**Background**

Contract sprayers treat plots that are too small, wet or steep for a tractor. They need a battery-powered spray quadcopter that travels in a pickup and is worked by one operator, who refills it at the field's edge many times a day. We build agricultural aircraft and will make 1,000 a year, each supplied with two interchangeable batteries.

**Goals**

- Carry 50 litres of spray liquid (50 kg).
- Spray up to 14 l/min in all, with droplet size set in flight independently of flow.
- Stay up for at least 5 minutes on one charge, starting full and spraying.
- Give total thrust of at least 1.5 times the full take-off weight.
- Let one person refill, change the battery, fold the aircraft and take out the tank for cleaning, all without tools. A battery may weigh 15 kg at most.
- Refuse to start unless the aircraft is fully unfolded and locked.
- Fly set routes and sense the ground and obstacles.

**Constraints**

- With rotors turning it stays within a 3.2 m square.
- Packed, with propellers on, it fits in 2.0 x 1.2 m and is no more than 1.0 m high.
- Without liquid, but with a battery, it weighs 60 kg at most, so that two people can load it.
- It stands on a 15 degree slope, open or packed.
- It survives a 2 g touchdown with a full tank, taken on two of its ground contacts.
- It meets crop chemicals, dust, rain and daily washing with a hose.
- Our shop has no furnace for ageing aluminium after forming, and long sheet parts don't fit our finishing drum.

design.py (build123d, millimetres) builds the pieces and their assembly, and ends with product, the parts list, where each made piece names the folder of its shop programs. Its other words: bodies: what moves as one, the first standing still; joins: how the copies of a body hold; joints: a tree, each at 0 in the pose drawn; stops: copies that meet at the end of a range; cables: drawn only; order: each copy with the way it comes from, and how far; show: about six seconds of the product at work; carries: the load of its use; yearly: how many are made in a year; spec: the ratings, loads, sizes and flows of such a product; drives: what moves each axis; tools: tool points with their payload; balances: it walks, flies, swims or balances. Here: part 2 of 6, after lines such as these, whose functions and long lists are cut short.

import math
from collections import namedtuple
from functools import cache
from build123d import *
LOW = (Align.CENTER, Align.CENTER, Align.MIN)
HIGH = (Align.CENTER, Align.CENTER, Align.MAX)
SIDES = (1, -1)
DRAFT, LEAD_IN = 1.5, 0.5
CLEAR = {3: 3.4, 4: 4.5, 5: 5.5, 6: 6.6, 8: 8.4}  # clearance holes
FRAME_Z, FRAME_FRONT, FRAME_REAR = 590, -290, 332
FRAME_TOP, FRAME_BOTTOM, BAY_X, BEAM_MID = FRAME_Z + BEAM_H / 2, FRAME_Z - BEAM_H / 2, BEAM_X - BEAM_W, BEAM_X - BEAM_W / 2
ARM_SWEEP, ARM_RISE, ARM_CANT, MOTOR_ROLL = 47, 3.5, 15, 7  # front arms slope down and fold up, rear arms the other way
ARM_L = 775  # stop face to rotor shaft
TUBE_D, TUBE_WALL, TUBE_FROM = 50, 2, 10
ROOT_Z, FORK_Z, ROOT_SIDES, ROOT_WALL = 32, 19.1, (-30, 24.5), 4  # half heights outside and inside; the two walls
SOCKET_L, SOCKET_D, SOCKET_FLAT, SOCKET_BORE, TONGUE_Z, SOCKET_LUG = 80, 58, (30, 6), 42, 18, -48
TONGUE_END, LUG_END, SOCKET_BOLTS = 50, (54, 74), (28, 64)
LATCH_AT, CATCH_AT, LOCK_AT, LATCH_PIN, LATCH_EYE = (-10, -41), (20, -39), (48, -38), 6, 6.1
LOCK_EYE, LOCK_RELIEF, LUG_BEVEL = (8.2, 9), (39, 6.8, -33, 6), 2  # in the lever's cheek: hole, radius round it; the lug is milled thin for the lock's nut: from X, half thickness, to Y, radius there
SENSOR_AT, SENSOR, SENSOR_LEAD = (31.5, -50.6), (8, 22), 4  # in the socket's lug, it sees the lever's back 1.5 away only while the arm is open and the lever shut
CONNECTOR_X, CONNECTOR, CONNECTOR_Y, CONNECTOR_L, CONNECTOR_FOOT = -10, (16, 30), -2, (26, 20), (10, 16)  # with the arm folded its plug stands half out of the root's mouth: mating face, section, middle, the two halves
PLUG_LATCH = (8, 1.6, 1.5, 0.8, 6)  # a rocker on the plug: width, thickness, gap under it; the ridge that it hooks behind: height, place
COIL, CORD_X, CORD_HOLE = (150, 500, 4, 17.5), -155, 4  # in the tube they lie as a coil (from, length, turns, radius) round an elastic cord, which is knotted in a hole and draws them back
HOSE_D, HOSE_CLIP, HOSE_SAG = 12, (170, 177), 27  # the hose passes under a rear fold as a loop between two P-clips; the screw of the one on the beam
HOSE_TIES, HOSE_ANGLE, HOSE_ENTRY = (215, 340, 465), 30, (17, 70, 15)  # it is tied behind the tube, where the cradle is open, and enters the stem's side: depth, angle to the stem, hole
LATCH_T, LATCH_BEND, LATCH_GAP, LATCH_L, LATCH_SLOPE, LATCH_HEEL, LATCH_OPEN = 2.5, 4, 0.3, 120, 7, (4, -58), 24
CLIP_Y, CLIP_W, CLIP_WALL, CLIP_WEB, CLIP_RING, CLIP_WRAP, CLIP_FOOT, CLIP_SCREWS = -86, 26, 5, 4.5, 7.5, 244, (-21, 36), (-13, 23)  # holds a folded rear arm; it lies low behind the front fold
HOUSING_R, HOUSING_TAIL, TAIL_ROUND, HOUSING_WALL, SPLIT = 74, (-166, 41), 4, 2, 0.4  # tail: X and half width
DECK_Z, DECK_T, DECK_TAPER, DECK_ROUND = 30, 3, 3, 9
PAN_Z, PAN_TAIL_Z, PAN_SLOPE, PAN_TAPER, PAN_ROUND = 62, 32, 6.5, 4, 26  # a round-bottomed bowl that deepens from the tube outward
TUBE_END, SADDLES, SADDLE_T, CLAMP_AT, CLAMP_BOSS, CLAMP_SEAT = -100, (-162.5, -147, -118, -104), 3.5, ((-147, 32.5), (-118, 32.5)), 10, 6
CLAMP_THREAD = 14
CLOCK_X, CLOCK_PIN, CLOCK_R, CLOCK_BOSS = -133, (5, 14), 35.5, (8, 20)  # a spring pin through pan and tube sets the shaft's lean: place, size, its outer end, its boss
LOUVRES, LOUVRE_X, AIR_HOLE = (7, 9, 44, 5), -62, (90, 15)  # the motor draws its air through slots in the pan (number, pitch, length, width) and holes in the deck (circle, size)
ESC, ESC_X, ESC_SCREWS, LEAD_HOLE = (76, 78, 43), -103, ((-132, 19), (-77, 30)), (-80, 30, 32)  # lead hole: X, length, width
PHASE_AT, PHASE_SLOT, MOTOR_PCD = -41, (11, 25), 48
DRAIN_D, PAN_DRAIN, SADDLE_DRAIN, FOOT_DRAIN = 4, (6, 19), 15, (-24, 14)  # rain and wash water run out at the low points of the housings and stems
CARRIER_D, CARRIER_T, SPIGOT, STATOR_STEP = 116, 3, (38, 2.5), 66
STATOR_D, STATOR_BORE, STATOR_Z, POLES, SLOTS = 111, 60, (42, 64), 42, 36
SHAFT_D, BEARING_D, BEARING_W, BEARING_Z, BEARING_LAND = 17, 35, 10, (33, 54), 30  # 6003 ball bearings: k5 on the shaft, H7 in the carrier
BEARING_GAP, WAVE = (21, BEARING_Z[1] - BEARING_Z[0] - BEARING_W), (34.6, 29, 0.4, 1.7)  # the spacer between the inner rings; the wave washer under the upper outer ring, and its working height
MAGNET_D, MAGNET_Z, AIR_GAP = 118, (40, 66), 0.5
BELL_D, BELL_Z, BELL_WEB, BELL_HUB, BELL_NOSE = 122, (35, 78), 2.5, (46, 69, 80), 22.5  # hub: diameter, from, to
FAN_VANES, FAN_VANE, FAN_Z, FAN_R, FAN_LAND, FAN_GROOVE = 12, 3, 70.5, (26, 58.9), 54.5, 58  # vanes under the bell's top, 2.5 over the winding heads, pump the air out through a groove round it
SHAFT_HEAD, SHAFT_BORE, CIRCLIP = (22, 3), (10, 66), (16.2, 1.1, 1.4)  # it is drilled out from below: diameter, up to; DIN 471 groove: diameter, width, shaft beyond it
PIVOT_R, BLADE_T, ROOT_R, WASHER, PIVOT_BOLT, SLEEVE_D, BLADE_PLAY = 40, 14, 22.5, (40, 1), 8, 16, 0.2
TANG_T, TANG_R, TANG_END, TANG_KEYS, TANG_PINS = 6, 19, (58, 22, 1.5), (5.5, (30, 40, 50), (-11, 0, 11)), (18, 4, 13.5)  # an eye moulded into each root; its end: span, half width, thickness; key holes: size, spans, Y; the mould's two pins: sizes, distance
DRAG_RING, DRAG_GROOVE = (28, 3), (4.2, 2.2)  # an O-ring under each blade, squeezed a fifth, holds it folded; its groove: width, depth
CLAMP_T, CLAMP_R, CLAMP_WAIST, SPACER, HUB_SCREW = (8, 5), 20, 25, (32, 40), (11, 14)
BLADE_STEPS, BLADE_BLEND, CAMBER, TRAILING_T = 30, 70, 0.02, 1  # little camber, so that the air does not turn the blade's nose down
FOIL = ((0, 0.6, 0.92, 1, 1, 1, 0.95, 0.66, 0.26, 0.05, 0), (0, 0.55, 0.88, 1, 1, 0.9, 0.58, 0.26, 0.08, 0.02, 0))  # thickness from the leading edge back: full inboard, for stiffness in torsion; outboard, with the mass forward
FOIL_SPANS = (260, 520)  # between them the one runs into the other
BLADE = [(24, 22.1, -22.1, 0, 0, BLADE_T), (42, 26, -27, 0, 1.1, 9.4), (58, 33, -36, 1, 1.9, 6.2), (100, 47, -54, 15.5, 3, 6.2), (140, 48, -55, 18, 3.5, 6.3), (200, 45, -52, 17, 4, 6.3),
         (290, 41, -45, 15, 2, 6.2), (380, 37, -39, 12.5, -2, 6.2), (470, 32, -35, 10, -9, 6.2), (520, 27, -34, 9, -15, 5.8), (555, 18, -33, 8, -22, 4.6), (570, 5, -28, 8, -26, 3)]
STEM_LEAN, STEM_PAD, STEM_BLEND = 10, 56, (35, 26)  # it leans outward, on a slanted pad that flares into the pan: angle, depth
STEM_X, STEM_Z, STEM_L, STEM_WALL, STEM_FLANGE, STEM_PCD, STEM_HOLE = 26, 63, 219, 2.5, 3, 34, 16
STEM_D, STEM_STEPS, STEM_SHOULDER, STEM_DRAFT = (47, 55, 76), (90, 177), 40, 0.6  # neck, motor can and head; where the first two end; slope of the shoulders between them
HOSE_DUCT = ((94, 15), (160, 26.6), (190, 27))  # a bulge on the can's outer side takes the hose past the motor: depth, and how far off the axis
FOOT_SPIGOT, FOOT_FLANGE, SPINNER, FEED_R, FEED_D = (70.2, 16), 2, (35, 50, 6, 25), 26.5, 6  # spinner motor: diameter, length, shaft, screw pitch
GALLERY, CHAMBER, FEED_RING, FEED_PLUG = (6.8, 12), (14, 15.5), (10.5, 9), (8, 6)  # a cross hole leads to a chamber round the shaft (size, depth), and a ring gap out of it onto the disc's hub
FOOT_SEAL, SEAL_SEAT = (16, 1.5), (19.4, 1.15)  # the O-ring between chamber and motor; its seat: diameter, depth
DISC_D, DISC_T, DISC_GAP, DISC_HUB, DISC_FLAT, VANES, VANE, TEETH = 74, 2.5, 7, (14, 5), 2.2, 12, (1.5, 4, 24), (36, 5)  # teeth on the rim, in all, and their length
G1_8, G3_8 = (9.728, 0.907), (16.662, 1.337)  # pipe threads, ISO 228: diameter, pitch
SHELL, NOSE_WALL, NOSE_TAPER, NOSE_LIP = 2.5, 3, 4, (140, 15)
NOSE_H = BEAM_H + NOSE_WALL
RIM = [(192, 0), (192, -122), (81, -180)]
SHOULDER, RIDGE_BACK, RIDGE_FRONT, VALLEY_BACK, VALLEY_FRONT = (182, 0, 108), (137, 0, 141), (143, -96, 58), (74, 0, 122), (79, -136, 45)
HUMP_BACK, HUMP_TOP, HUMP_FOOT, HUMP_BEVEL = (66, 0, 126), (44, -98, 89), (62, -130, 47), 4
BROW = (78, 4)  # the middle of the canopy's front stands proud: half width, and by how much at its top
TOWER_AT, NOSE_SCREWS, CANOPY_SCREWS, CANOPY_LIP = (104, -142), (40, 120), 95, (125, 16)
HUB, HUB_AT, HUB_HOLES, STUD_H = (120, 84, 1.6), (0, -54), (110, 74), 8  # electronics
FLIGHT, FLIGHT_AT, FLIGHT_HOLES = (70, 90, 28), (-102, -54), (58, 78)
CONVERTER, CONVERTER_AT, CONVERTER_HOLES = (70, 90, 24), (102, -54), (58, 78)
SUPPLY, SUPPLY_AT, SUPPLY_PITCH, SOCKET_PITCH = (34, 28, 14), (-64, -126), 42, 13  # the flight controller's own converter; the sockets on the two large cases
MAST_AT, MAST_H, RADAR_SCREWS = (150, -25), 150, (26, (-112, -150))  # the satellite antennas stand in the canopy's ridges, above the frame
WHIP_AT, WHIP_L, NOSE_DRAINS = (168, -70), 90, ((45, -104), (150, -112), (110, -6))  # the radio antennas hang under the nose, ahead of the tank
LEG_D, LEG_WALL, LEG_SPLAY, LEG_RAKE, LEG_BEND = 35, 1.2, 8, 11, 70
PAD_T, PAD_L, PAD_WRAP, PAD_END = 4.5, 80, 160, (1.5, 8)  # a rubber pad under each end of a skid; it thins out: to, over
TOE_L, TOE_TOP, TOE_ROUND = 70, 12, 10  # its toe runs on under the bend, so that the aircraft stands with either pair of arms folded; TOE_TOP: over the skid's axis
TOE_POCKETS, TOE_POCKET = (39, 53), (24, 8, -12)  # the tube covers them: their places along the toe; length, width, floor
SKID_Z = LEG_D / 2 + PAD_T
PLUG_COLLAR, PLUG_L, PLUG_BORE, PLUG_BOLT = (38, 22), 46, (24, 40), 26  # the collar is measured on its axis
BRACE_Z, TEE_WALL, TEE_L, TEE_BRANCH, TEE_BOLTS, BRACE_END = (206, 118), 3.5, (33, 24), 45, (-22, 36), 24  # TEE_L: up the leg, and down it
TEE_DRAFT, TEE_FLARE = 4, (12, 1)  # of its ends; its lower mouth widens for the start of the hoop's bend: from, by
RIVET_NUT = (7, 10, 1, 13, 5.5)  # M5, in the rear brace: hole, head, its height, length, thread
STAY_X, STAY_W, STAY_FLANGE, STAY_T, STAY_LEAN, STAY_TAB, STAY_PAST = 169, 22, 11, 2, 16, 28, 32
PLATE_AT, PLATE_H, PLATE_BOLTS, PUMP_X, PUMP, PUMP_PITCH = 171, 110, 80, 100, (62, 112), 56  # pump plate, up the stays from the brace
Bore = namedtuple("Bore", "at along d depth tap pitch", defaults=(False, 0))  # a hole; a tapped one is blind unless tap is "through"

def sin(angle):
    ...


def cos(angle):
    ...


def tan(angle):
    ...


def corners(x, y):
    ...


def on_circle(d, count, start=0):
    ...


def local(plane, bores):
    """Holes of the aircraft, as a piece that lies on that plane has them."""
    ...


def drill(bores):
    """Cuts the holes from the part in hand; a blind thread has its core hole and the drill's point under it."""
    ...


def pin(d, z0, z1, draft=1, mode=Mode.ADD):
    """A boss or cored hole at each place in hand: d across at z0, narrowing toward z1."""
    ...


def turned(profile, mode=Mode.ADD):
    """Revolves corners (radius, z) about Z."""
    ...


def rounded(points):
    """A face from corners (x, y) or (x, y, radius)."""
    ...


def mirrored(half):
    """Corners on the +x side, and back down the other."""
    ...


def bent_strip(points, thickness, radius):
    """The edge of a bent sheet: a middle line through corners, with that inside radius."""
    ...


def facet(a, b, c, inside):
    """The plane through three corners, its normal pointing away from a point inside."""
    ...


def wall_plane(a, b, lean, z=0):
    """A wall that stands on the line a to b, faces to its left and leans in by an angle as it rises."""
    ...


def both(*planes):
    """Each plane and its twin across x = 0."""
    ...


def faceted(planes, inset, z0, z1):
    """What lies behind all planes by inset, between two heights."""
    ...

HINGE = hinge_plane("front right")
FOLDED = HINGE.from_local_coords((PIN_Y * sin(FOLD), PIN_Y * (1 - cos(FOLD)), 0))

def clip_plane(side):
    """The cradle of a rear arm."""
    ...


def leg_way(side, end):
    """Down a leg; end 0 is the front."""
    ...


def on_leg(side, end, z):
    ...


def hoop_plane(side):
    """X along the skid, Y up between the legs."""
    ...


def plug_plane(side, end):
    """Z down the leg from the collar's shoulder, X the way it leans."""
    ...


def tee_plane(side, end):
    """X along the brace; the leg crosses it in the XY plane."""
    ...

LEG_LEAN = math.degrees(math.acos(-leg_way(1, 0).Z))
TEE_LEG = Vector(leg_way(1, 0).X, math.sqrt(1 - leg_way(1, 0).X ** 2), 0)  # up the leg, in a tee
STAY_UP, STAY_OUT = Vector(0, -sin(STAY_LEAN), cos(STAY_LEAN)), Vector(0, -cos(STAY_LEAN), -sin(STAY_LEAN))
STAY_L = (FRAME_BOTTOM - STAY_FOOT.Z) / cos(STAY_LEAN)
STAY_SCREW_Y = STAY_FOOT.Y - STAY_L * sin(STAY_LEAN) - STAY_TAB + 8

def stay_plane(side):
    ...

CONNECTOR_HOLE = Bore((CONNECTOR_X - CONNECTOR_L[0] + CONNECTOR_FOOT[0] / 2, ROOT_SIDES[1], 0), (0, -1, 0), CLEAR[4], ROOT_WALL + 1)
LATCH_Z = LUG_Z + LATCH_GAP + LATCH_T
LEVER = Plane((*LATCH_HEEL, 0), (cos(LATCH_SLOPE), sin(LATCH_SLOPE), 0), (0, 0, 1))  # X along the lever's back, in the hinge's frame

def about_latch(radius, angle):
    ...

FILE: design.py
def latch_cheek():
    """One cheek in the lever's frame. Its slot is a cam that draws the catch pin home; its tail meets the root when the latch is open."""
    back = lambda x, y: tuple(LEVER.from_local_coords((x, y, 0)))[:2]
    reach, home = math.dist(CATCH_AT, LATCH_AT), math.degrees(math.atan2(CATCH_AT[1] - LATCH_AT[1], CATCH_AT[0] - LATCH_AT[0]))
    stop, r, edge = ROOT_SIDES[0] - LATCH_AT[1], LATCH_PIN / 2, -SOCKET_D / 2 - 2.5
    tail = lambda x, y: (LATCH_AT[0] + x * cos(LATCH_OPEN) - y * sin(LATCH_OPEN), LATCH_AT[1] + x * sin(LATCH_OPEN) + y * cos(LATCH_OPEN))
    with BuildSketch() as cheek:
        add(rounded([back(0, 0), back(LATCH_L, 0), (*back(LATCH_L, 14), 4), (SOCKET_L + 20, -TUBE_D / 2 - 1, 20), (SOCKET_L + 2, edge, 20), (*tail((edge - LATCH_AT[1] - stop * cos(LATCH_OPEN)) / sin(LATCH_OPEN), stop), 3),
                     (*tail(-17, stop), 4), (*tail(-9, -7), 6), back(-3, LATCH_BEND + LATCH_T + 2), back(0, LATCH_BEND + LATCH_T + 2)]))
        with Locations(LOCK_AT):
            Circle(LOCK_EYE[1])
        with BuildLine():
            a = ThreePointArc(about_latch(reach + r, home), about_latch(reach + r + 0.15, home + 12), about_latch(reach + r + 1.2, home + 24))
            b = ThreePointArc(about_latch(reach - r - 0.4, home), about_latch(reach - r - 0.5, home + 12), about_latch(reach - r - 1.2, home + 24))
            Line(a @ 1, b @ 1)
            Line(a @ 0, b @ 0)
        make_face(mode=Mode.SUBTRACT)
        with Locations(about_latch(reach - 0.2, home + 0.4)):
            Circle(r + 0.2, mode=Mode.SUBTRACT)
    return LEVER.to_local_coords(cheek.face())


LATCH_HOLES = local(LEVER, [Bore((*LATCH_AT, LATCH_Z), (0, 0, -1), LATCH_EYE, 2 * LATCH_Z + 2), Bore((*LOCK_AT, LATCH_Z), (0, 0, -1), LOCK_EYE[0], 2 * LATCH_Z + 2)])  # pivot; the lock goes in either cheek


def make_latch_lever():
    z, t = LATCH_Z - LATCH_T / 2, LATCH_T
    with BuildPart() as lever:
        with BuildSketch(Plane.YZ.offset(-40)):
            add(bent_strip([(40, z), (t / 2, z), (t / 2, -z), (40, -z)], t, LATCH_BEND))
        extrude(amount=LATCH_L + 50)
        extrude(latch_cheek(), amount=2 * LATCH_Z, both=True, mode=Mode.INTERSECT)
        drill(LATCH_HOLES)
    return lever.part


def make_arm_tube():
    with BuildPart() as tube:
        with BuildSketch(Plane.YZ.offset(TUBE_FROM)):
            Circle(TUBE_D / 2)
            Circle(TUBE_D / 2 - TUBE_WALL, mode=Mode.SUBTRACT)
        extrude(amount=ARM_L + TUBE_END - TUBE_FROM)
        drill([Bore((x, 0, TUBE_D), (0, 0, -1), CLEAR[5], 2 * TUBE_D) for x in SOCKET_BOLTS] + [Bore((ARM_L + CORD_X, 0, TUBE_D), (0, 0, -1), CORD_HOLE, 2 * TUBE_D)])
        drill([Bore((ARM_L + CLOCK_X, 0, TUBE_D), (0, 0, -1), CLOCK_PIN[0] + 0.1, 2 * TUBE_D), Bore((SENSOR_AT[0], 0, 0), (0, -1, 0), SENSOR_LEAD, TUBE_D)])
    return tube.part


def connector_half(length):
    """In the hinge's frame, from the mating face."""
    with BuildPart() as half:
        with BuildSketch(Plane.YZ.offset(CONNECTOR_X)):
            with Locations((CONNECTOR_Y, 0)):
                RectangleRounded(*CONNECTOR, 3)
        extrude(amount=length)
    return half.part


CONNECTOR_TAP = Bore((CONNECTOR_HOLE.at[0], ROOT_SIDES[1] - ROOT_WALL, 0), (0, -1, 0), 4, 8)
LATCH_FACE = Plane.XY.shift_origin((CONNECTOR_X, CONNECTOR_Y - CONNECTOR[0] / 2, 0))  # on the connector's side away from the hinge pin


def connector_key(grow):
    """The plug's nose: one corner is cut off, so that it goes in one way only."""
    y, z = CONNECTOR[0] / 2 - 3 + grow, CONNECTOR[1] / 2 - 3 + grow
    return Solid.extrude(Plane.YZ.offset(CONNECTOR_X) * Pos(CONNECTOR_Y, 0) * rounded([(-y, -z), (y, -z), (y, z - 4), (y - 4, z), (-y, z)]), (-5 - grow, 0, 0))


def make_root_connector():
    """Its foot holds it in the middle of the root, with a finger's room on both sides."""
    width, _, _, ridge, hook = PLUG_LATCH
    with BuildPart() as socket:
        add(connector_half(-CONNECTOR_L[0]))
        with Locations(CONNECTOR_TAP.at):
            Box(CONNECTOR_FOOT[0], CONNECTOR_TAP.at[1] - CONNECTOR_Y, CONNECTOR_FOOT[1], align=(Align.CENTER, Align.MAX, Align.CENTER))
        with BuildSketch(LATCH_FACE):
            add(rounded([(-hook, 0), (-hook, -ridge), (1 - hook, -ridge), (3 - hook, 0)]))
        extrude(amount=width / 2, both=True)
        add(connector_key(0.1), mode=Mode.SUBTRACT)
        drill([CONNECTOR_TAP])
    return socket.part


def make_arm_plug():
    """A thumb on the rocker's tail lifts its hook."""
    (width, t, gap, _, hook), length = PLUG_LATCH, CONNECTOR_L[1]
    with BuildPart() as plug:
        add([connector_half(length), connector_key(0)])
        with BuildSketch(LATCH_FACE):
            add(rounded([(length / 2, 0), (length / 2, -gap), (length, -gap), (length, -gap - t), (-hook - 4, -gap - t), (-hook - 4, -gap), (-hook - 1, -0.2), (-hook - 0.05, -0.2), (-hook - 0.05, -gap),
                         (length / 2 - t, -gap), (length / 2 - t, 0)]))
        extrude(amount=width / 2, both=True)
    return plug.part


def clip_bores():
    return [Bore((CLIP_WALL, y, CLIP_W / 2 + CLIP_WEB / 2), (-1, 0, 0), CLEAR[4], CLIP_WALL + 1) for y in CLIP_SCREWS]


def make_arm_clip(drilled=True):
    """A cradle on a bracket: the tube of a folded rear arm snaps into it."""
    x, y, _ = clip_plane(1).to_local_coords(Vector(FOLDED.X, -FOLDED.Y, 2 * FRAME_Z - FOLDED.Z))
    r, (upper, lower) = TUBE_D / 2, CLIP_FOOT
    lip_x, lip_y = -r * cos(CLIP_WRAP / 2), r * sin(CLIP_WRAP / 2)
    lip = [(0, lip_y), (lip_x, lip_y), (lip_x + r, lip_y + r * tan(30))]  # it leads the tube in
    with BuildSketch() as mouth:
        with Locations(Pos(x, y) * Rot(0, 0, math.degrees(math.asin(abs(HINGE.z_dir.X))))):  # facing the way that the tube comes
            Circle(r)
            add(rounded([(a, -b) for a, b in lip] + lip[::-1]))
    web = [(0, upper), (CLIP_WALL, upper), (x - r, y - 18), (x - r, y + 18), (0, lower)]
    flange = [(0, upper), (CLIP_WALL, upper), (CLIP_WALL, lower - 2), (x - r, y + 18 - CLIP_WALL), (x - r, y + 18), (0, lower)]
    with BuildPart() as clip:
        for outline, height in ((web, CLIP_WEB), (flange, CLIP_W)):
            with BuildSketch():
                add(rounded(outline))
                with Locations((x, y)):
                    Circle(r + CLIP_RING)
                add(mouth.sketch, mode=Mode.SUBTRACT)
            extrude(amount=height)
        if drilled:
            drill(clip_bores())
    return clip.part


# ---------------------------------------------------------------- landing gear


def plug_bolt(side, end):
    """Where the cross bolt of a leg plug meets the leg's axis."""
    return plug_plane(side, end).from_local_coords((0, 0, PLUG_BOLT))


def hoop_corners():
    """The hoop's centre line in its own plane: leg top, two corners, leg top."""
    flat = lambda p: tuple(hoop_plane(1).to_local_coords(p))[:2]
    return [flat(plug_plane(1, 0).origin), flat(on_leg(1, 0, SKID_Z)), flat(on_leg(1, 1, SKID_Z)), flat(plug_plane(1, 1).origin)]


def hoop_bores():
    bores = []
    for end in (0, 1):
        tee = on_leg(1, end, BRACE_Z[end]) + leg_way(1, end) * TEE_BOLTS[0]
        across = hoop_plane(1).z_dir.cross(leg_way(1, end))
        bores += [Bore(at - across * LEG_D / 2, across, d, LEG_D + 1) for at, d in ((plug_bolt(1, end), CLEAR[5]), (tee, CLEAR[6]))]
    return local(hoop_plane(1), bores)


def make_leg_hoop():
    with BuildPart() as hoop:
        with BuildLine() as path:
            FilletPolyline(*hoop_corners(), radius=LEG_BEND)
        with BuildSketch(Plane(path.wire() @ 0, z_dir=path.wire() % 0)):
            Circle(LEG_D / 2)
            Circle(LEG_D / 2 - LEG_WALL, mode=Mode.SUBTRACT)
        sweep(path=path.wire())
        drill(hoop_bores())
    return hoop.part


PLUG_TOP = Plane((0, 0, -PLUG_COLLAR[1]), z_dir=(sin(LEG_LEAN), 0, -cos(LEG_LEAN)))  # the face against the beam


def plug_profile():
    r, collar, top = LEG_D / 2 - LEG_WALL - 0.1, PLUG_COLLAR[0] / 2, -PLUG_COLLAR[1] - 6
    bore, floor = PLUG_BORE[0] / 2, PLUG_L - PLUG_BORE[1]
    return [(0, top), (collar, top), (collar, 0), (r, 0), (r, PLUG_L - 1), (r - 1, PLUG_L), (bore, PLUG_L), (bore, floor), (0, floor)]


def plug_bores(hand):
    """The screw into the beam, and the cross bolt, which lies in the plane of the hoop."""
    across = plug_plane(hand, 0).to_local_coords(plug_plane(hand, 0).origin + hoop_plane(hand).z_dir.cross(leg_way(hand, 0)))
    return [Bore(PLUG_TOP.origin, -PLUG_TOP.z_dir, 8, 17, True), Bore(Vector(0, 0, PLUG_BOLT) - across * LEG_D / 2, across, CLEAR[5], LEG_D)]


def leg_plug(hand):
    with BuildPart() as plug:
        turned(plug_profile())
        split(bisect_by=PLUG_TOP, keep=Keep.BOTTOM)
        drill(plug_bores(hand))
    return plug.part


def make_leg_plug_a():
    return leg_plug(1)


def make_leg_plug_b():
    return leg_plug(-1)


TEE_FLAT = LEG_D / 2 + TEE_WALL + 1
TEE_HOLES = [tuple(TEE_LEG * -TEE_BOLTS[0])[:2], (TEE_BOLTS[1], 0)]


def tee_body(r):
    """A T of round bar, its three ends drafted."""
    with BuildPart() as body:
        with Locations(Plane((0, 0, 0), (0, 0, -1), TEE_LEG)):
            Cylinder(r, 2 * TEE_L[0] + 9)
        with Locations(Plane((0, 0, 0), (0, 0, -1), (1, 0, 0))):
            Cylinder(r - 0.4, TEE_BRANCH + 9, align=LOW)
        for along, reach in ((TEE_LEG, TEE_L[0]), (-TEE_LEG, TEE_L[1]), (Vector(1, 0, 0), TEE_BRANCH)):
            split(bisect_by=Plane(along * reach, z_dir=along + Vector(0, 0, tan(TEE_DRAFT))), keep=Keep.BOTTOM)
    return body.part


def make_tee_half_a(skin=False):
    """Two halves clamp a leg and a brace; their bolts pass through both tubes."""
    with BuildPart() as half:
        add(tee_body(LEG_D / 2 + TEE_WALL))
        with Locations(*TEE_HOLES):
            pin(12, 0, TEE_FLAT, 2)
        split(bisect_by=Plane.XY.offset(SPLIT), keep=Keep.TOP)
        if not skin:
            r, up, down = LEG_D / 2, TEE_L[0] + 1, -TEE_L[1] - 1
            with Locations(Plane((0, 0, 0), (0, 0, -1), TEE_LEG)):
                turned([(0, up), (r, up), (r, -TEE_FLARE[0]), (r + TEE_FLARE[1], down), (0, down)], Mode.SUBTRACT)
            drill([Bore((TEE_BRANCH + 1, 0, 0), (-1, 0, 0), LEG_D - 0.01, TEE_BRANCH + 1)])
            with Locations(*TEE_HOLES):
                pin(CLEAR[5] + 0.3, LEG_D / 2 - 1, TEE_FLAT, mode=Mode.SUBTRACT)
    return half.part


def make_tee_half_b(skin=False):
    with BuildPart() as half:
        add(make_tee_half_a(skin))
        mirror(about=Plane.XY, mode=Mode.REPLACE)
    return half.part


def brace_bores(end):
    x, way = on_leg(1, end, BRACE_Z[end]).X - TEE_BOLTS[1], tee_plane(1, end).z_dir
    bolts = [Bore(Vector(s * x, 0, 0) - way * LEG_D / 2, way, CLEAR[5], LEG_D + 1) for s in SIDES]
    return bolts + [Bore(Vector(s * STAY_X, 0, 0) + STAY_OUT * LEG_D / 2, -STAY_OUT, RIVET_NUT[0], LEG_WALL + 2) for s in SIDES if end]


def brace_half(end):
    return on_leg(1, end, BRACE_Z[end]).X - BRACE_END


def brace(end):
    with BuildPart() as tube:
        with BuildSketch(Plane.YZ):
            Circle(LEG_D / 2)
            Circle(LEG_D / 2 - LEG_WALL, mode=Mode.SUBTRACT)
        extrude(amount=brace_half(end), both=True)
        drill(brace_bores(end))
    return tube.part


def make_front_brace():
    return brace(0)


def make_rear_brace():
    return brace(1)


PAD_RIM = -LEG_D / 2 * cos(PAD_WRAP / 2)  # under the skid's axis


def pad_plane(side, end):
    """On the skid's axis, where it leaves the bend: X toward the toe, Z up between the legs."""
    out = AFT * (2 * end - 1)
    return Plane(on_leg(side, end, SKID_Z) - out * LEG_BEND * tan(45 + LEG_RAKE / 2), out, hoop_plane(side).y_dir)


def pad_room():
    """All that lies over a pad's rim, and the hoop's tube."""
    with BuildPart() as room:
        with BuildSketch(Plane.XZ):
            with Locations((0, PAD_RIM)):
                Rectangle(2 * PAD_L, 2 * LEG_BEND, align=(Align.MAX, Align.MIN))
            with Locations((0, LEG_BEND)):
                Circle(LEG_BEND - PAD_RIM)
            with Locations((0, TOE_TOP)):
                Rectangle(2 * TOE_L, 2 * LEG_BEND, align=(Align.MIN, Align.MIN))
        extrude(amount=2 * LEG_D, both=True)
        with BuildLine(Plane.XZ) as path:
            FilletPolyline((-2 * PAD_L, 0), (LEG_BEND, 0), (LEG_BEND, 2 * LEG_BEND), radius=LEG_BEND)
        with BuildSketch(Plane.YZ.offset(-2 * PAD_L)):
            Circle(LEG_D / 2)
        sweep(path=path.wire())
    return room.part


def make_foot_pad(skin=False):
    r, (lip, run) = LEG_D / 2, PAD_END
    with BuildPart() as pad:
        with BuildSketch():
            add(rounded([(-PAD_L, 0), (TOE_L, 0), (TOE_L, r + PAD_T, TOE_ROUND), (run - PAD_L, r + PAD_T, 10), (lip * tan(10) - PAD_L, r + lip), (-PAD_L, r)]))
        revolve(axis=Axis.X, revolution_arc=-180)
        extrude(pad.faces().group_by(Axis.Z)[-1], amount=TOE_TOP)
        add(pad_room(), mode=Mode.SUBTRACT)
        if skin:
            return pad.part
        with BuildSketch(Plane.XY.offset(TOE_POCKET[2])):
            with Locations(*[(x, 0) for x in TOE_POCKETS]):
                SlotOverall(*TOE_POCKET[:2], rotation=90)
        extrude(amount=TOE_TOP - TOE_POCKET[2], taper=-1, mode=Mode.SUBTRACT)
    return pad.part


STAY_HOLES = [0] + [PLATE_AT + s * PLATE_BOLTS / 2 for s in SIDES]
STAY_CHANNEL = (-STAY_PAST, STAY_L - 16)  # where its flanges begin and end
STAY_NECK = STAY_W - 4 * STAY_T - 2


def make_stay():
    t, y, turn = STAY_T, STAY_W / 2 - STAY_T / 2, 90 - STAY_LEAN
    apex = (STAY_L - t / 2 * tan(turn / 2), t / 2)
    tip = Vector(STAY_L, 0, 0) + Vector(cos(turn), 0, sin(turn)) * STAY_TAB
    with BuildPart() as stay:
        with BuildSketch(Plane.YZ.offset(STAY_CHANNEL[0])):
            add(bent_strip([(y, STAY_FLANGE), (y, t / 2), (-y, t / 2), (-y, STAY_FLANGE)], t, t))
        extrude(amount=STAY_CHANNEL[1] - STAY_CHANNEL[0])
        with BuildSketch(Plane.XZ):
            add(bent_strip([(STAY_CHANNEL[1], t / 2), apex, (tip.X - t / 2 * sin(turn), tip.Z + t / 2 * cos(turn))], t, t))
        extrude(amount=STAY_NECK / 2, both=True)
        drill([Bore((x, 0, 0), (0, 0, 1), CLEAR[5], t) for x in STAY_HOLES])
        drill(local(stay_plane(1), [Bore((STAY_X, STAY_SCREW_Y, FRAME_BOTTOM), (0, 0, -1), CLEAR[5], t + 1)]))
    return stay.part


# ---------------------------------------------------------------- drive units

CLAMP_HOLES = [(x, s * y) for x, y in CLAMP_AT for s in SIDES]
ESC_HOLES = [(x, s * y) for x, y in ESC_SCREWS for s in SIDES]
MOTOR_HOLES = on_circle(MOTOR_PCD, 4, 45)
HUB_HOLES_XY = corners(*HUB_SCREW)
STEM_HOLES = on_circle(STEM_PCD, 4, 45)
AIR_HOLES = [(x, y) for x, y in on_circle(AIR_HOLE[0], 8) if x > PHASE_AT]
PAN_FLOOR = Plane((HOUSING_TAIL[0], 0, PAN_TAIL_Z), z_dir=(-sin(PAN_SLOPE), 0, cos(PAN_SLOPE)))
STEM_SEAT = Plane((STEM_X, 0, STEM_Z), (cos(STEM_LEAN), 0, -sin(STEM_LEAN)), (sin(STEM_LEAN), 0, cos(STEM_LEAN)))


def housing_plan(inset):
    """A drop shape: round under the motor, narrowing to the tube. It runs on past the tail."""
    x, half = HOUSING_TAIL
    flank = math.degrees(math.acos(HOUSING_R / math.hypot(x, half)) + math.atan2(half, -x))
    r = HOUSING_R - inset
    touch, end = (-r * cos(flank), r * sin(flank)), (x - 5, (r + (x - 5) * cos(flank)) / sin(flank))
    with BuildSketch() as plan:
        with BuildLine():
            ThreePointArc((touch[0], -touch[1]), (r, 0), touch)
            Polyline(touch, end, (end[0], -end[1]), (touch[0], -touch[1]))
        make_face()
    return plan.face()


def housing_body(floor, taper, inset, edge_r):
    """One half of the motor housing from the split to its floor, or the room in it."""
    tail = wall_plane((HOUSING_TAIL[0], -1), (HOUSING_TAIL[0], 1), taper).offset(-inset)
    lies_on = lambda edge, plane: all(abs(plane.to_local_coords(edge @ t).Z) < 1e-3 for t in (0, 0.5, 1))
    with BuildPart() as body:
        with BuildSketch(Plane.XY.offset(SPLIT)):
            add(housing_plan(inset))
        extrude(amount=PAN_Z, taper=taper)
        split(bisect_by=floor, keep=Keep.BOTTOM)
        fillet([edge for edge in body.edges() if lies_on(edge, floor) and edge.bounding_box().size.X > 1], edge_r - inset)
        split(bisect_by=tail, keep=Keep.BOTTOM)
        fillet([edge for edge in body.edges() if lies_on(edge, tail) and edge.center().Z > SPLIT + 1], TAIL_ROUND - inset)
    return body.part


def mount_body(inset):
    return housing_body(Plane.XY.offset(DECK_Z - DECK_T * (inset > 0)), DECK_TAPER, inset, DECK_ROUND)


def saddles(room):
    """Ribs across a half of the housing, in which the tube lies."""
    with BuildPart() as ribs:
        for x in SADDLES:
            with BuildSketch(Plane.XZ):
                Polygon((x - SADDLE_T / 2, SPLIT), (x + SADDLE_T / 2 - 1, SPLIT), (x + SADDLE_T / 2 + 0.7, PAN_Z), (x - SADDLE_T / 2 - 1.7, PAN_Z), align=None)
            extrude(amount=HOUSING_R, both=True)
        add(room, mode=Mode.INTERSECT)
    return ribs.part


def tube_room():
    return Solid.make_cylinder(TUBE_D / 2, TUBE_END - HOUSING_TAIL[0] + 10, Plane.YZ.offset(HOUSING_TAIL[0] - 10))


def mount_bores():
    return [Bore((x, y, SPLIT), (0, 0, 1), 5, CLAMP_THREAD - SPLIT + 1, "through") for x, y in CLAMP_HOLES]


def make_motor_mount(skin=False, drilled=True):
    """The upper half of the housing: it carries the motor and its controller."""
    with BuildPart() as mount:
        add(mount_body(0))
        with Locations(*CLAMP_HOLES):
            pin(6.6, DECK_Z, CLAMP_THREAD, 2, Mode.SUBTRACT)
        if skin:
            return mount.part
        room = mount_body(HOUSING_WALL)
        with BuildPart(mode=Mode.PRIVATE) as inside:
            add(room)
            add(saddles(room), mode=Mode.SUBTRACT)
            with Locations(*CLAMP_HOLES):
                pin(CLAMP_BOSS + 1, DECK_Z, SPLIT, mode=Mode.SUBTRACT)
        add(inside.part, mode=Mode.SUBTRACT)
        add(tube_room(), mode=Mode.SUBTRACT)
        with BuildSketch(Plane.XY.offset(DECK_Z - DECK_T - 1)):
            Circle(SPIGOT[0] / 2 + 0.4)
            with Locations(*MOTOR_HOLES):
                Circle(CLEAR[5] / 2 + 0.15)
            with Locations(*ESC_HOLES):
                Circle(CLEAR[4] / 2 + 0.15)
            with Locations(*AIR_HOLES):
                Circle(AIR_HOLE[1] / 2 + 0.15)
            with Locations((PHASE_AT, 0)):
                SlotOverall(PHASE_SLOT[1] + 2, PHASE_SLOT[0] + 2, rotation=90)
            with Locations((LEAD_HOLE[0], 0)):
                RectangleRounded(*LEAD_HOLE[1:], 5)
        extrude(amount=DECK_T + 1, taper=2, mode=Mode.SUBTRACT)
        with Locations(*CLAMP_HOLES):
            pin(4.1, SPLIT, CLAMP_THREAD, 1, Mode.SUBTRACT)
        if drilled:
            drill(mount_bores())
    return mount.part


def pan_body(inset):
    with BuildPart() as body:
        add(housing_body(PAN_FLOOR.offset(-inset), PAN_TAPER, inset, PAN_ROUND))
        flare, depth = STEM_BLEND
        with Locations(STEM_SEAT):
            pin(STEM_PAD + 2 * (depth * tan(flare) - inset / cos(flare)), -depth, -inset, flare)
    return body.part


def pan_bores():
    """For the stem's screws; and for the clocking pin, which takes one hole on a right arm and the other on a left one."""
    ways = [Vector(0, s * sin(ARM_CANT - MOTOR_ROLL), cos(ARM_CANT - MOTOR_ROLL)) for s in SIDES]
    pins = [Bore(Vector(CLOCK_X, 0, 0) + out * (CLOCK_R + 1), -out, CLOCK_PIN[0], CLOCK_PIN[1]) for out in ways]
    return [Bore(STEM_SEAT.from_local_coords((x, y, 0)), -STEM_SEAT.z_dir, 4, HOUSING_WALL + 5, "through") for x, y in STEM_HOLES] + pins

def make_motor_pan(skin=False, drilled=True):
    """The lower half, drawn rim down: four screws in wells draw it onto the tube."""
    with BuildPart() as pan:
        add(pan_body(0))
        with Locations(*CLAMP_HOLES):
            pin(CLAMP_BOSS + 1.6, PAN_Z, CLAMP_SEAT, mode=Mode.SUBTRACT)
        if skin:
            return pan.part
        room = pan_body(HOUSING_WALL)
        with BuildPart(mode=Mode.PRIVATE) as inside:
            add(room)
            add(saddles(room), mode=Mode.SUBTRACT)
            with Locations(*CLAMP_HOLES):
                pin(CLAMP_BOSS + 5.6, PAN_Z, SPLIT, mode=Mode.SUBTRACT)
            with Locations(*[STEM_SEAT.location * Pos(x, y) for x, y in STEM_HOLES]):
                pin(11.5, 0, -HOUSING_WALL - 4, STEM_LEAN + 2, Mode.SUBTRACT)
            with BuildSketch(Plane.XY.offset(CLOCK_R + 1)):
                with Locations((CLOCK_X, 0)):
                    RectangleRounded(CLOCK_BOSS[0] + 1, CLOCK_BOSS[1] + 1, 3)
            extrude(amount=-CLOCK_PIN[1] - 2, taper=DRAFT, mode=Mode.SUBTRACT)
        add(inside.part, mode=Mode.SUBTRACT)
        add(tube_room(), mode=Mode.SUBTRACT)
        with Locations(*CLAMP_HOLES):
            pin(CLEAR[5] + 0.4, SPLIT, CLAMP_SEAT, 2, Mode.SUBTRACT)
        with Locations((STEM_X, 0)):
            pin(STEM_HOLE + 0.5, STEM_Z - 6, STEM_Z + 6, 2, Mode.SUBTRACT)
        with Locations(*[(PAN_DRAIN[0], s * PAN_DRAIN[1]) for s in SIDES]):
            pin(DRAIN_D + 0.5, STEM_Z - 6, STEM_Z + 6, 2, Mode.SUBTRACT)
        with Locations(*[((a + b) / 2, s * SADDLE_DRAIN) for a, b in zip(SADDLES, SADDLES[1:]) for s in SIDES]):
            pin(DRAIN_D + 0.3, TUBE_D / 2, PAN_Z, 2, Mode.SUBTRACT)
        with BuildSketch(Plane.XY.offset(CLOCK_R)):
            with Locations((LOUVRE_X, 0)):
                with GridLocations(1, LOUVRES[1], 1, LOUVRES[0]):
                    SlotOverall(*LOUVRES[2:])
        extrude(amount=PAN_Z - CLOCK_R, taper=2, mode=Mode.SUBTRACT)
        if drilled:
            drill(pan_bores())
    return pan.part


def carrier_profile():
    """Outside from the spigot up to the top, then the bore back down."""
    r, seat_r, low, top = BEARING_D / 2 + 0.01, STATOR_BORE / 2 - 0.03, DECK_Z - SPIGOT[1], STATOR_Z[1]
    outside = [(SPIGOT[0] / 2 - LEAD_IN, low), (SPIGOT[0] / 2, low + LEAD_IN), (SPIGOT[0] / 2, DECK_Z), (CARRIER_D / 2, DECK_Z), (CARRIER_D / 2, DECK_Z + CARRIER_T), (STATOR_STEP / 2, DECK_Z + CARRIER_T),
               (STATOR_STEP / 2, STATOR_Z[0]), (seat_r, STATOR_Z[0]), (seat_r, top - 1), (seat_r - LEAD_IN, top)]
    bore = [(r + LEAD_IN, top), (r, top - LEAD_IN), (r, BEARING_Z[1] - WAVE[3]), (BEARING_LAND / 2, BEARING_Z[1] - WAVE[3]), (BEARING_LAND / 2, BEARING_Z[0] + BEARING_W),
            (r, BEARING_Z[0] + BEARING_W), (r, low + LEAD_IN), (r + LEAD_IN, low)]
    return outside, bore


CARRIER_POCKETS = (on_circle(MOTOR_PCD, 12, 15), 8, 29)


def carrier_bores():
    """Screws from the deck; air holes in the flange and lightening holes in the hub, which are shut at the top."""
    vents = [Bore((x, y, DECK_Z), (0, 0, 1), AIR_HOLE[1], CARRIER_T + 0.5) for x, y in AIR_HOLES]
    pockets = [Bore((x, y, DECK_Z), (0, 0, 1), *CARRIER_POCKETS[1:]) for k, (x, y) in enumerate(CARRIER_POCKETS[0]) if k % 3 != 1]
    return [Bore((x, y, DECK_Z), (0, 0, 1), 5, 11, True) for x, y in MOTOR_HOLES] + vents + pockets


def make_stator_carrier():
    outside, bore = carrier_profile()
    with BuildPart() as carrier:
        turned(outside + bore)
        with BuildSketch(Plane.XY.offset(DECK_Z)):
            with Locations((PHASE_AT, 0)):
                SlotOverall(*PHASE_SLOT[::-1], rotation=90)
        extrude(amount=CARRIER_T, mode=Mode.SUBTRACT)
        drill(carrier_bores())
    return carrier.part


def bell_profile():
    """Outside from the skirt's edge to the hub's top, then inside from the hub's nose to the skirt's edge."""
    r, seat_r, hub = BELL_D / 2, MAGNET_D / 2 + 0.03, BELL_HUB[0] / 2
    outside = [(r, BELL_Z[0]), (r, BELL_Z[1] - 1), (r - 1, BELL_Z[1]), (hub, BELL_Z[1]), (hub, BELL_HUB[2]), (SHAFT_D / 2 + LEAD_IN, BELL_HUB[2]), (SHAFT_D / 2, BELL_HUB[2] - LEAD_IN)]
    inside = [(SHAFT_D / 2, STATOR_Z[1]), (BELL_NOSE / 2, STATOR_Z[1]), (BELL_NOSE / 2, BELL_HUB[1]), (hub, BELL_HUB[1]), (hub, FAN_Z), (FAN_LAND, FAN_Z), (FAN_LAND, MAGNET_Z[1]), (seat_r, MAGNET_Z[1]),
              (seat_r, BELL_Z[0] + LEAD_IN), (seat_r + LEAD_IN, BELL_Z[0])]
    return outside, inside


def fan_pocket():
    """The room between two vanes."""
    half = 180 / FAN_VANES
    with BuildSketch() as pocket:
        Circle(FAN_R[1])
        Circle(FAN_R[0], mode=Mode.SUBTRACT)
        apex = FAN_VANE / 2 / sin(half)
        add(rounded([(apex, 0), (apex + BELL_D, -BELL_D * tan(half)), (apex + BELL_D, BELL_D * tan(half))]), mode=Mode.INTERSECT)
        fillet(pocket.vertices(), 4.5)
    return pocket.face()


def bell_bores():
    return [Bore((x, y, BELL_HUB[2]), (0, 0, -1), 5, BELL_HUB[2] - BELL_HUB[1] + 1, "through") for x, y in HUB_HOLES_XY]


def make_rotor_bell():
    outside, inside = bell_profile()
    with BuildPart() as bell:
        turned(outside + inside)
        under = BELL_Z[1] - BELL_WEB
        turned([(FAN_GROOVE, FAN_Z), (BELL_D, FAN_Z), (BELL_D, under), (FAN_GROOVE, under)], Mode.SUBTRACT)
        with BuildSketch(Plane.XY.offset(MAGNET_Z[1])):
            with PolarLocations(0, FAN_VANES):
                add(fan_pocket())
        extrude(amount=under - MAGNET_Z[1], mode=Mode.SUBTRACT)
        drill(bell_bores())
    return bell.part


def shaft_profile():
    """Under the head a press seat for the bell; then the bearing seats and the circlip's groove."""
    r, top, groove = SHAFT_D / 2, BELL_HUB[2], BEARING_Z[0] - CIRCLIP[1]
    end = groove - CIRCLIP[2]
    return [(0, top + SHAFT_HEAD[1]), (SHAFT_HEAD[0] / 2 - LEAD_IN, top + SHAFT_HEAD[1]), (SHAFT_HEAD[0] / 2, top + SHAFT_HEAD[1] - LEAD_IN), (SHAFT_HEAD[0] / 2, top), (r + 0.028, top), (r + 0.028, STATOR_Z[1] + 1), (r + 0.005, STATOR_Z[1] + 0.5),
            (r + 0.005, BEARING_Z[0]), (CIRCLIP[0] / 2, BEARING_Z[0]), (CIRCLIP[0] / 2, groove), (r, groove), (r, end + 0.4), (r - 0.4, end), (0, end)]


def make_rotor_shaft():
    with BuildPart() as shaft:
        turned(shaft_profile())
        r, top = SHAFT_BORE[0] / 2, SHAFT_BORE[1]
        turned([(0, 0), (r, 0), (r, top), (0, top + r * tan(20))], Mode.SUBTRACT)
    return shaft.part


def make_bearing_spacer():
    return flat_ring(BEARING_GAP[0], SHAFT_D + 0.1, BEARING_GAP[1])


def make_wave_washer():
    """Three waves, drawn at their working height."""
    outside, inside, t, height = WAVE
    wave = (height - t) / 2
    with BuildPart() as washer:
        rims = [Edge.make_spline([(d / 2 * cos(a), d / 2 * sin(a), wave + wave * cos(3 * a)) for a in range(0, 360, 10)], periodic=True) for d in (inside, outside)]
        extrude(Face.make_surface_from_curves(*rims), amount=t, dir=(0, 0, 1))
    return washer.part


def make_stator():
    height, middle = STATOR_Z[1] - STATOR_Z[0], sum(STATOR_Z) / 2
    with BuildPart() as stator:
        with BuildSketch(Plane.XY.offset(STATOR_Z[0])):
            Circle(STATOR_D / 2)
            with PolarLocations(STATOR_D / 2, SLOTS, 180 / SLOTS):
                Rectangle(6, 2, mode=Mode.SUBTRACT)
            Circle(STATOR_BORE / 2, mode=Mode.SUBTRACT)
        extrude(amount=height)
        with Locations((0, 0, middle)):
            with PolarLocations(STATOR_D / 2 - 11, SLOTS):
                Box(15, 5.6, height + 8)  # the coils
    return stator.part


def make_magnet_ring():
    inner = STATOR_D / 2 + AIR_GAP
    with BuildPart() as ring:
        with BuildSketch(Plane.XY.offset(MAGNET_Z[0])):
            Circle(MAGNET_D / 2)
            Circle(inner, mode=Mode.SUBTRACT)
            with PolarLocations(inner, POLES):
                Rectangle(3.4, 1.2, mode=Mode.SUBTRACT)
        extrude(amount=MAGNET_Z[1] - MAGNET_Z[0])
    return ring.part


def make_motor_controller():
    length, width, height = ESC
    with BuildPart() as case:
        with BuildSketch():
            add(rounded([(length / 2, -width / 2, 8), (length / 2, width / 2, 8), (-length / 2, width / 2 - 9, 10), (-length / 2, 9 - width / 2, 10)]))
        extrude(amount=height, taper=6)
        with BuildSketch(Plane.XZ):
            Polygon((-length / 2, height - 12), (20 - length / 2, height), (-length / 2, height), align=None)
        extrude(amount=width, both=True, mode=Mode.SUBTRACT)
        with Locations((0, 0, height)):
            with GridLocations(1, 7, 1, 7):
                Box(length, 3, 10, mode=Mode.SUBTRACT)  # cooling fins
        drill([Bore((x - ESC_X, y, 0), (0, 0, 1), 4, 9) for x, y in ESC_HOLES])
    return case.part


def clamp_outline():
    with BuildSketch() as plate:
        with Locations((PIVOT_R, 0), (-PIVOT_R, 0)):
            Circle(CLAMP_R)
        lean = math.degrees(math.asin((CLAMP_WAIST - CLAMP_R) / PIVOT_R))
        add(rounded(mirrored([(0, -CLAMP_WAIST / cos(lean), CLAMP_WAIST), (PIVOT_R + CLAMP_R * sin(lean), -CLAMP_R * cos(lean)), (PIVOT_R + CLAMP_R * sin(lean), CLAMP_R * cos(lean)), (0, CLAMP_WAIST / cos(lean), CLAMP_WAIST)])))
    return plate.sketch


def clamp_bores(upper):
    t = CLAMP_T[upper]
    pivots = [Bore((s * PIVOT_R, 0, t), (0, 0, -1), PIVOT_BOLT + 0.1 * upper, t + 1, not upper and "through") for s in SIDES]
    return pivots + [Bore((x, y, t), (0, 0, -1), CLEAR[5], t + 1) for x, y in HUB_HOLES_XY]


CLAMP_EYE = (SHAFT_HEAD[0] + 0.3, 14)  # the lower plate is centred by the shaft's head


def blade_clamp(upper):
    with BuildPart() as plate:
        with BuildSketch():
            add(clamp_outline())
            Circle(CLAMP_EYE[upper] / 2, mode=Mode.SUBTRACT)
        extrude(amount=CLAMP_T[upper])
        drill(clamp_bores(upper))
    return plate.part


def make_lower_blade_clamp():
    return blade_clamp(0)


def make_upper_blade_clamp():
    return blade_clamp(1)


SPACER_H = BLADE_T + BLADE_PLAY + 2 * WASHER[1]
SLEEVE = (SLEEVE_D - 0.06, PIVOT_BOLT + 0.1, SPACER_H)


def make_blade_sleeve():
    """The blade turns on it, and the bolt is drawn tight through it."""
    return flat_ring(*SLEEVE)


def spacer_bores():
    return [Bore((x, y, SPACER_H), (0, 0, -1), CLEAR[5], SPACER_H + 1) for x, y in HUB_HOLES_XY]


def make_clamp_spacer():
    """It keeps the two plates apart, and its corners stop the folded blades."""
    with BuildPart() as spacer:
        with BuildSketch():
            RectangleRounded(*SPACER, 4)
            Circle(CLAMP_EYE[1] / 2, mode=Mode.SUBTRACT)
        extrude(amount=SPACER_H)
        drill(spacer_bores())
    return spacer.part


def blade_rows():
    """The stations at close steps, closest at both ends, on curves through the listed ones."""
    rates = [[(v - u) / (b[0] - a[0]) for u, v in zip(a, b)] for a, b in zip(BLADE, BLADE[1:])]
    slopes = [rates[0], *([2 * p * q / (p + q) if p * q > 0 else 0 for p, q in zip(a, b)] for a, b in zip(rates, rates[1:])), rates[-1]]
    rows = []
    for i in range(BLADE_STEPS + 1):
        span = BLADE[0][0] + (BLADE[-1][0] - BLADE[0][0]) * (1 - cos(180 * i / BLADE_STEPS) + 2 * i / BLADE_STEPS) / 4
        k = max(j for j in range(len(BLADE) - 1) if BLADE[j][0] <= span + 1e-6)
        h = BLADE[k + 1][0] - BLADE[k][0]
        t = (span - BLADE[k][0]) / h
        rows.append([(1 + 2 * t) * (1 - t) ** 2 * a + t * (1 - t) ** 2 * h * p + t * t * (3 - 2 * t) * b + t * t * (t - 1) * h * q for a, b, p, q in zip(BLADE[k], BLADE[k + 1], slopes[k], slopes[k + 1])])
    return rows


def blade_face(row, hand, side):
    """The back (side 1) or belly (side -1) of one station, from leading to trailing edge: a slab at the root, further out a cambered aerofoil whose mass lies well forward."""
    span, lead, trail, angle, height, thick = row
    foil, chord, points = min((span - BLADE[0][0]) / BLADE_BLEND, 1), lead - trail, []
    outboard = min(max((span - FOIL_SPANS[0]) / (FOIL_SPANS[1] - FOIL_SPANS[0]), 0), 1)
    for turn, full, slim in zip(range(0, 181, 18), *FOIL):
        s, share = (1 - cos(turn)) / 2, full + outboard * (slim - full)
        slab, wing = thick * abs(sin(turn)) ** 0.4, (thick - TRAILING_T) * share + TRAILING_T * abs(sin(turn)) ** 0.3
        half = (slab + foil * (wing - slab)) / 2 * (0 < turn < 180)
        points.append((span, hand * (lead - s * chord), height + (0.5 - s) * chord * tan(angle) + foil * CAMBER * chord * (4 * s * (1 - s) - 0.5) + side * half))
    return Edge.make_spline(points, parameters=[(k / 10 + (1 - cos(18 * k)) / 8) for k in range(11)])


def blade_root():
    """The root between the washers, drafted both ways from its middle; the pins that hold the tang in the mould leave their holes."""
    with BuildPart() as root:
        with BuildSketch() as plan:
            Circle(ROOT_R)
            Rectangle(BLADE[0][0], 2 * ROOT_R, align=(Align.MIN, Align.CENTER))
        for s in SIDES:
            extrude(plan.sketch, amount=s * BLADE_T / 2, taper=2)
        with Locations((BLADE[0][0] - 1, 0)):
            Box(1, 2 * BLADE[0][1], BLADE_T, align=(Align.MIN, Align.CENTER, Align.CENTER))
        with Locations((-ROOT_R, 0)):
            Box(2, 4, 2.4, align=(Align.MIN, Align.CENTER, Align.CENTER))  # where the gate is cut off
        Cylinder(SLEEVE_D / 2, BLADE_T, mode=Mode.SUBTRACT)
        for s in SIDES:
            pin(TANG_PINS[0], s * BLADE_T / 2, s * TANG_T / 2, mode=Mode.SUBTRACT)
        with Locations((TANG_PINS[2], 0)):
            Cylinder(TANG_PINS[1] / 2, BLADE_T, align=LOW, mode=Mode.SUBTRACT)
    return root.part


def tang_outline():
    end, half, _ = TANG_END
    side = [(-TANG_R, TANG_R, TANG_R), (BLADE[0][0], TANG_R), (end, half, 3)]
    return rounded(side + [(x, -y, *r) for x, y, *r in side[::-1]])


def tang_bores():
    d, spans, ys = TANG_KEYS
    holes = [(0, 0, SLEEVE_D), (TANG_PINS[2], 0, TANG_PINS[1]), *((x, y, d) for x in spans for y in ys)]
    return [Bore((x, y, -TANG_T / 2), (0, 0, 1), d, TANG_T + 1) for x, y, d in holes]


TANG_WEDGE = Plane((BLADE[0][0], 0, -TANG_T / 2), (TANG_END[0] - BLADE[0][0], 0, TANG_T - TANG_END[2]), (TANG_T - TANG_END[2], 0, BLADE[0][0] - TANG_END[0]))


def make_blade_tang():
    """Its eye takes the blade's pull; the nylon closes round it and through its holes, and takes over as it thins out."""
    with BuildPart() as tang:
        extrude(tang_outline(), amount=TANG_T / 2, both=True)
        drill(tang_bores())
        split(bisect_by=TANG_WEDGE, keep=Keep.BOTTOM)
    return tang.part


def blade_groove():
    """In the root's underside, for the O-ring."""
    inner = DRAG_RING[0] / 2 + 0.1
    with BuildPart() as groove:
        with BuildSketch(Plane.XY.offset(-BLADE_T / 2)):
            Circle(inner + DRAG_GROOVE[0])
            Circle(inner, mode=Mode.SUBTRACT)
        extrude(amount=DRAG_GROOVE[1], taper=1)
    return groove.part


def blade(hand):
    with BuildPart() as part:
        add(Solid.make_loft([Wire([blade_face(row, hand, side) for side in SIDES]) for row in blade_rows()]))
        add(blade_root())
        add(blade_groove(), mode=Mode.SUBTRACT)
        add(make_blade_tang(), mode=Mode.SUBTRACT)
    return part.part


def make_blade_ccw():
    return blade(1)


def make_blade_cw():
    return blade(-1)


# ---------------------------------------------------------------- atomisers, drawn with Z pointing down from the pan

FOOT_SCREWS = on_circle(2, 3, 60)  # directions of the three screws between stem and foot
SPINNER_Z, FOOT_Z = STEM_L - FOOT_SPIGOT[1], STEM_L + FOOT_FLANGE  # the foot's upper face, on which the motor stands, and its lower one
FOOT_SCREW_Z, DISC_Z = SPINNER_Z + FOOT_SPIGOT[1] / 2, FOOT_Z + DISC_GAP
SPINNER_HOLES = [(0, s * SPINNER[3] / 2) for s in SIDES]


def stem_profile(inset):
    """A slim neck, a step out to the motor's can, and another to the head."""
    (neck, can, head), lean, lag = [d / 2 - inset for d in STEM_D], tan(STEM_DRAFT), inset * tan(45 - STEM_SHOULDER / 2)
    flange, (upper, lower) = STEM_FLANGE * (inset > 0), [z + lag for z in STEM_STEPS]
    out, nook = STEM_WALL * 1.5 - inset, STEM_WALL / 2 + inset
    steps = [(neck + upper * lean, upper, nook), (can, upper + (can - neck) * tan(STEM_SHOULDER), out), (can + (lower - upper) * lean, lower, nook),
             (head - (STEM_L - lower) * lean, lower + (head - can) * tan(STEM_SHOULDER), out)]
    return Plane.XZ * rounded([(0, flange), (neck, flange, 0.5 + 0.5 * (inset > 0)), *steps, (head, STEM_L), (0, STEM_L)])


def hose_duct(inset):
    with BuildPart() as duct:
        for z, reach in HOSE_DUCT:
            with BuildSketch(Plane.XY.offset(z + inset * (z == HOSE_DUCT[0][0]))):
                SlotCenterPoint((reach / 2, 0), (reach, 0), HOSE_D + 2 * (STEM_WALL - inset + z * tan(STEM_DRAFT) - 0.5))
        loft(ruled=True)
    return duct.part


def stem_bores():
    return [Bore((STEM_D[2] / 2 * x, STEM_D[2] / 2 * y, FOOT_SCREW_Z), (-x, -y, 0), 3.2, STEM_WALL + 2) for x, y in FOOT_SCREWS]


HOSE_WAY = Vector(sin(HOSE_ENTRY[1]), 0, cos(HOSE_ENTRY[1]))
HOSE_BORE = Bore(Vector(-STEM_D[0] / 2, 0, HOSE_ENTRY[0]) - HOSE_WAY * 4, HOSE_WAY, HOSE_ENTRY[2], 14)


def make_atomiser_stem(skin=False, drilled=True):
    with BuildPart() as stem:
        revolve(stem_profile(0), Axis.Z)
        add(hose_duct(0))
        if skin:
            return stem.part
        revolve(stem_profile(STEM_WALL), Axis.Z, mode=Mode.SUBTRACT)
        add(hose_duct(STEM_WALL), mode=Mode.SUBTRACT)
        pin(STEM_HOLE, STEM_FLANGE, 0, mode=Mode.SUBTRACT)
        with Locations(*STEM_HOLES):
            pin(CLEAR[4] + 0.1, STEM_FLANGE, 0, mode=Mode.SUBTRACT)
        if drilled:
            drill(stem_bores() + [HOSE_BORE])
    return stem.part


def foot_profile():
    """Outside from the spigot to the flange; then the outlet, the chamber and the O-ring's seat, back up."""
    r, rim = FOOT_SPIGOT[0] / 2, STEM_D[2] / 2
    steps = [(d / 2, SPINNER_Z + depth) for (d, low), high in (((FEED_RING[0], FOOT_Z - SPINNER_Z), CHAMBER[1]), (CHAMBER, SEAL_SEAT[1]), (SEAL_SEAT, 0)) for depth in (low, high)]
    return [(r - LEAD_IN, SPINNER_Z), (r, SPINNER_Z + LEAD_IN), (r, STEM_L), (rim, STEM_L), (rim, FOOT_Z), *steps]


def foot_bores():
    r, through = FOOT_SPIGOT[0] / 2, FOOT_Z - SPINNER_Z + 1
    mouth = (r, 0, SPINNER_Z + GALLERY[1])
    feed = [Bore(mouth, (-1, 0, 0), GALLERY[0], r - CHAMBER[0] / 2 + 2), Bore(mouth, (-1, 0, 0), FEED_PLUG[0], FEED_PLUG[1] + 1, True), Bore((FEED_R, 0, SPINNER_Z), (0, 0, 1), G1_8[0], 9, True, G1_8[1]),
            Bore((*FOOT_DRAIN, SPINNER_Z), (0, 0, 1), DRAIN_D, through)]
    return feed + [Bore((x, y, FOOT_Z), (0, 0, -1), CLEAR[3], through) for x, y in SPINNER_HOLES] + [Bore((r * x, r * y, FOOT_SCREW_Z), (-x, -y, 0), 3, 7, True) for x, y in FOOT_SCREWS]


def make_atomiser_foot():
    """It closes the stem, spreads the liquid evenly round the shaft, and leads the motor's heat into it."""
    with BuildPart() as foot:
        turned(foot_profile())
        drill(foot_bores())
    return foot.part


def make_atomiser_disc():
    """Drawn vanes up: the liquid runs down the hub's cone, and vanes and teeth throw it off all round. Its hole has a flat, as the shaft has."""
    with BuildPart() as disc:
        pin(DISC_D, 0, DISC_T, 10)
        pin(DISC_HUB[0], DISC_T, DISC_T + DISC_HUB[1], 26)
        for k in range(TEETH[0] // VANES):
            length = TEETH[1] if k else VANE[2]
            with BuildPart(mode=Mode.PRIVATE) as vane:
                for z, less in ((DISC_T, 0), (DISC_T + VANE[1], 2 * VANE[1] * tan(2))):
                    with BuildSketch(Plane.XY.offset(z)):
                        Rectangle(length - less, VANE[0] - less)
                loft(ruled=True)
            with PolarLocations(DISC_D / 2 - length / 2 - 1.5, VANES, 360 / TEETH[0] * k):
                add(vane.part)
        with BuildSketch():
            Circle(SPINNER[2] / 2 + 0.05)
            with Locations((DISC_FLAT + 0.05, 0)):
                Rectangle(2, SPINNER[2], align=(Align.MIN, Align.CENTER), mode=Mode.SUBTRACT)
        extrude(amount=DISC_T + DISC_HUB[1], mode=Mode.SUBTRACT)
    return disc.part


def make_spinner_case():
    d, length, shaft, _ = SPINNER
    with BuildPart() as case:
        Cylinder(d / 2, length, align=HIGH)
        Cylinder(shaft / 2 + 0.03, 12, align=HIGH, mode=Mode.SUBTRACT)
        drill([Bore((x, y, 0), (0, 0, -1), 3, 8) for x, y in SPINNER_HOLES])
    return case.part


SPINNER_SEAT, SPINNER_NUT = DISC_Z - DISC_HUB[1] - SPINNER_Z, DISC_Z + DISC_T - SPINNER_Z  # from the motor's face to the disc's hub, and to the nut


def make_spinner_shaft():
    r, collar, end = SPINNER[2] / 2, FEED_RING[1] / 2, SPINNER_NUT + 7
    with BuildPart() as shaft:
        turned([(0, -11.9), (r, -11.9), (r, CHAMBER[1] - 1.5), (collar, CHAMBER[1]), (collar, SPINNER_SEAT), (r, SPINNER_SEAT), (r, SPINNER_NUT - 1.5), (2.5, SPINNER_NUT - 1.5), (2.5, end), (0, end)])
        with Locations((DISC_FLAT, 0, SPINNER_SEAT)):
            Box(2, SPINNER[2], end, align=(Align.MIN, Align.CENTER, Align.MIN), mode=Mode.SUBTRACT)
    return shaft.part


def make_position_lamp():
    with BuildPart() as lamp:
        turned([(0, 0), (24, 0), (23, STEM_FLANGE), (12, STEM_FLANGE), (10, 7), (0, 8)])
        drill([Bore((x, y, 0), (0, 0, 1), CLEAR[4], 4) for x, y in STEM_HOLES])
    return lamp.part


# ---------------------------------------------------------------- nose, canopy and tail

TOWERS = [(s * TOWER_AT[0], TOWER_AT[1]) for s in SIDES]
RADAR_HOLES = [(s * RADAR_SCREWS[0], y) for s in SIDES for y in RADAR_SCREWS[1]]
MASTS = [(s * MAST_AT[0], MAST_AT[1]) for s in SIDES]
WHIPS = [(s * WHIP_AT[0], WHIP_AT[1]) for s in SIDES]
WHIP_LEADS = [(x, y - 8) for x, y in WHIPS]
NOSE_FLOOR = NOSE_WALL - NOSE_H


def round_about(at, pitch):
    return [(at[0] + x, at[1] + y) for x, y in corners(pitch[0] / 2, pitch[1] / 2)]


STUDS = round_about(HUB_AT, HUB_HOLES) + round_about(FLIGHT_AT, FLIGHT_HOLES) + round_about(CONVERTER_AT, CONVERTER_HOLES) + [(SUPPLY_AT[0] + s * SUPPLY_PITCH / 2, SUPPLY_AT[1]) for s in SIDES]


def canopy_body(inset):
    """Two ridges, a valley between them and a hump in the valley."""
    inside = (0, -60, 5)
    back, corner, front = [(*p, 0) for p in RIM]
    across = lambda p: (-p[0], p[1], p[2])
    walls = both(facet(back, corner, SHOULDER, inside), facet(SHOULDER, RIDGE_BACK, RIDGE_FRONT, inside), facet(corner, front, RIDGE_FRONT, inside))
    walls += [facet(front, across(front), VALLEY_FRONT, inside), wall_plane((0, 0), (1, 0), DRAFT)]
    hump = [facet(HUMP_BACK, HUMP_TOP, across(HUMP_TOP), inside), facet(HUMP_TOP, HUMP_FOOT, across(HUMP_FOOT), inside), *both(facet(HUMP_BACK, HUMP_TOP, HUMP_FOOT, inside))]
    hump += both(Plane(HUMP_TOP, z_dir=hump[1].z_dir + hump[2].z_dir).offset(-HUMP_BEVEL))
    valley = facet(VALLEY_BACK, VALLEY_FRONT, across(VALLEY_FRONT), inside)
    roofs = [[p] for p in both(facet(RIDGE_BACK, RIDGE_FRONT, VALLEY_BACK, inside))] + [[valley], hump]
    brow = [facet(front, across(front), Vector(VALLEY_FRONT) - Vector(0, BROW[1], 0), inside), *both(wall_plane((BROW[0], 1), (BROW[0], 0), 3)), valley, walls[-1]]
    with BuildPart() as body:
        for planes in [walls + roof for roof in roofs] + [brow]:
            add(faceted(planes, inset, -SHELL, 200))
        split(bisect_by=Plane.XY, keep=Keep.TOP)
    return body.part
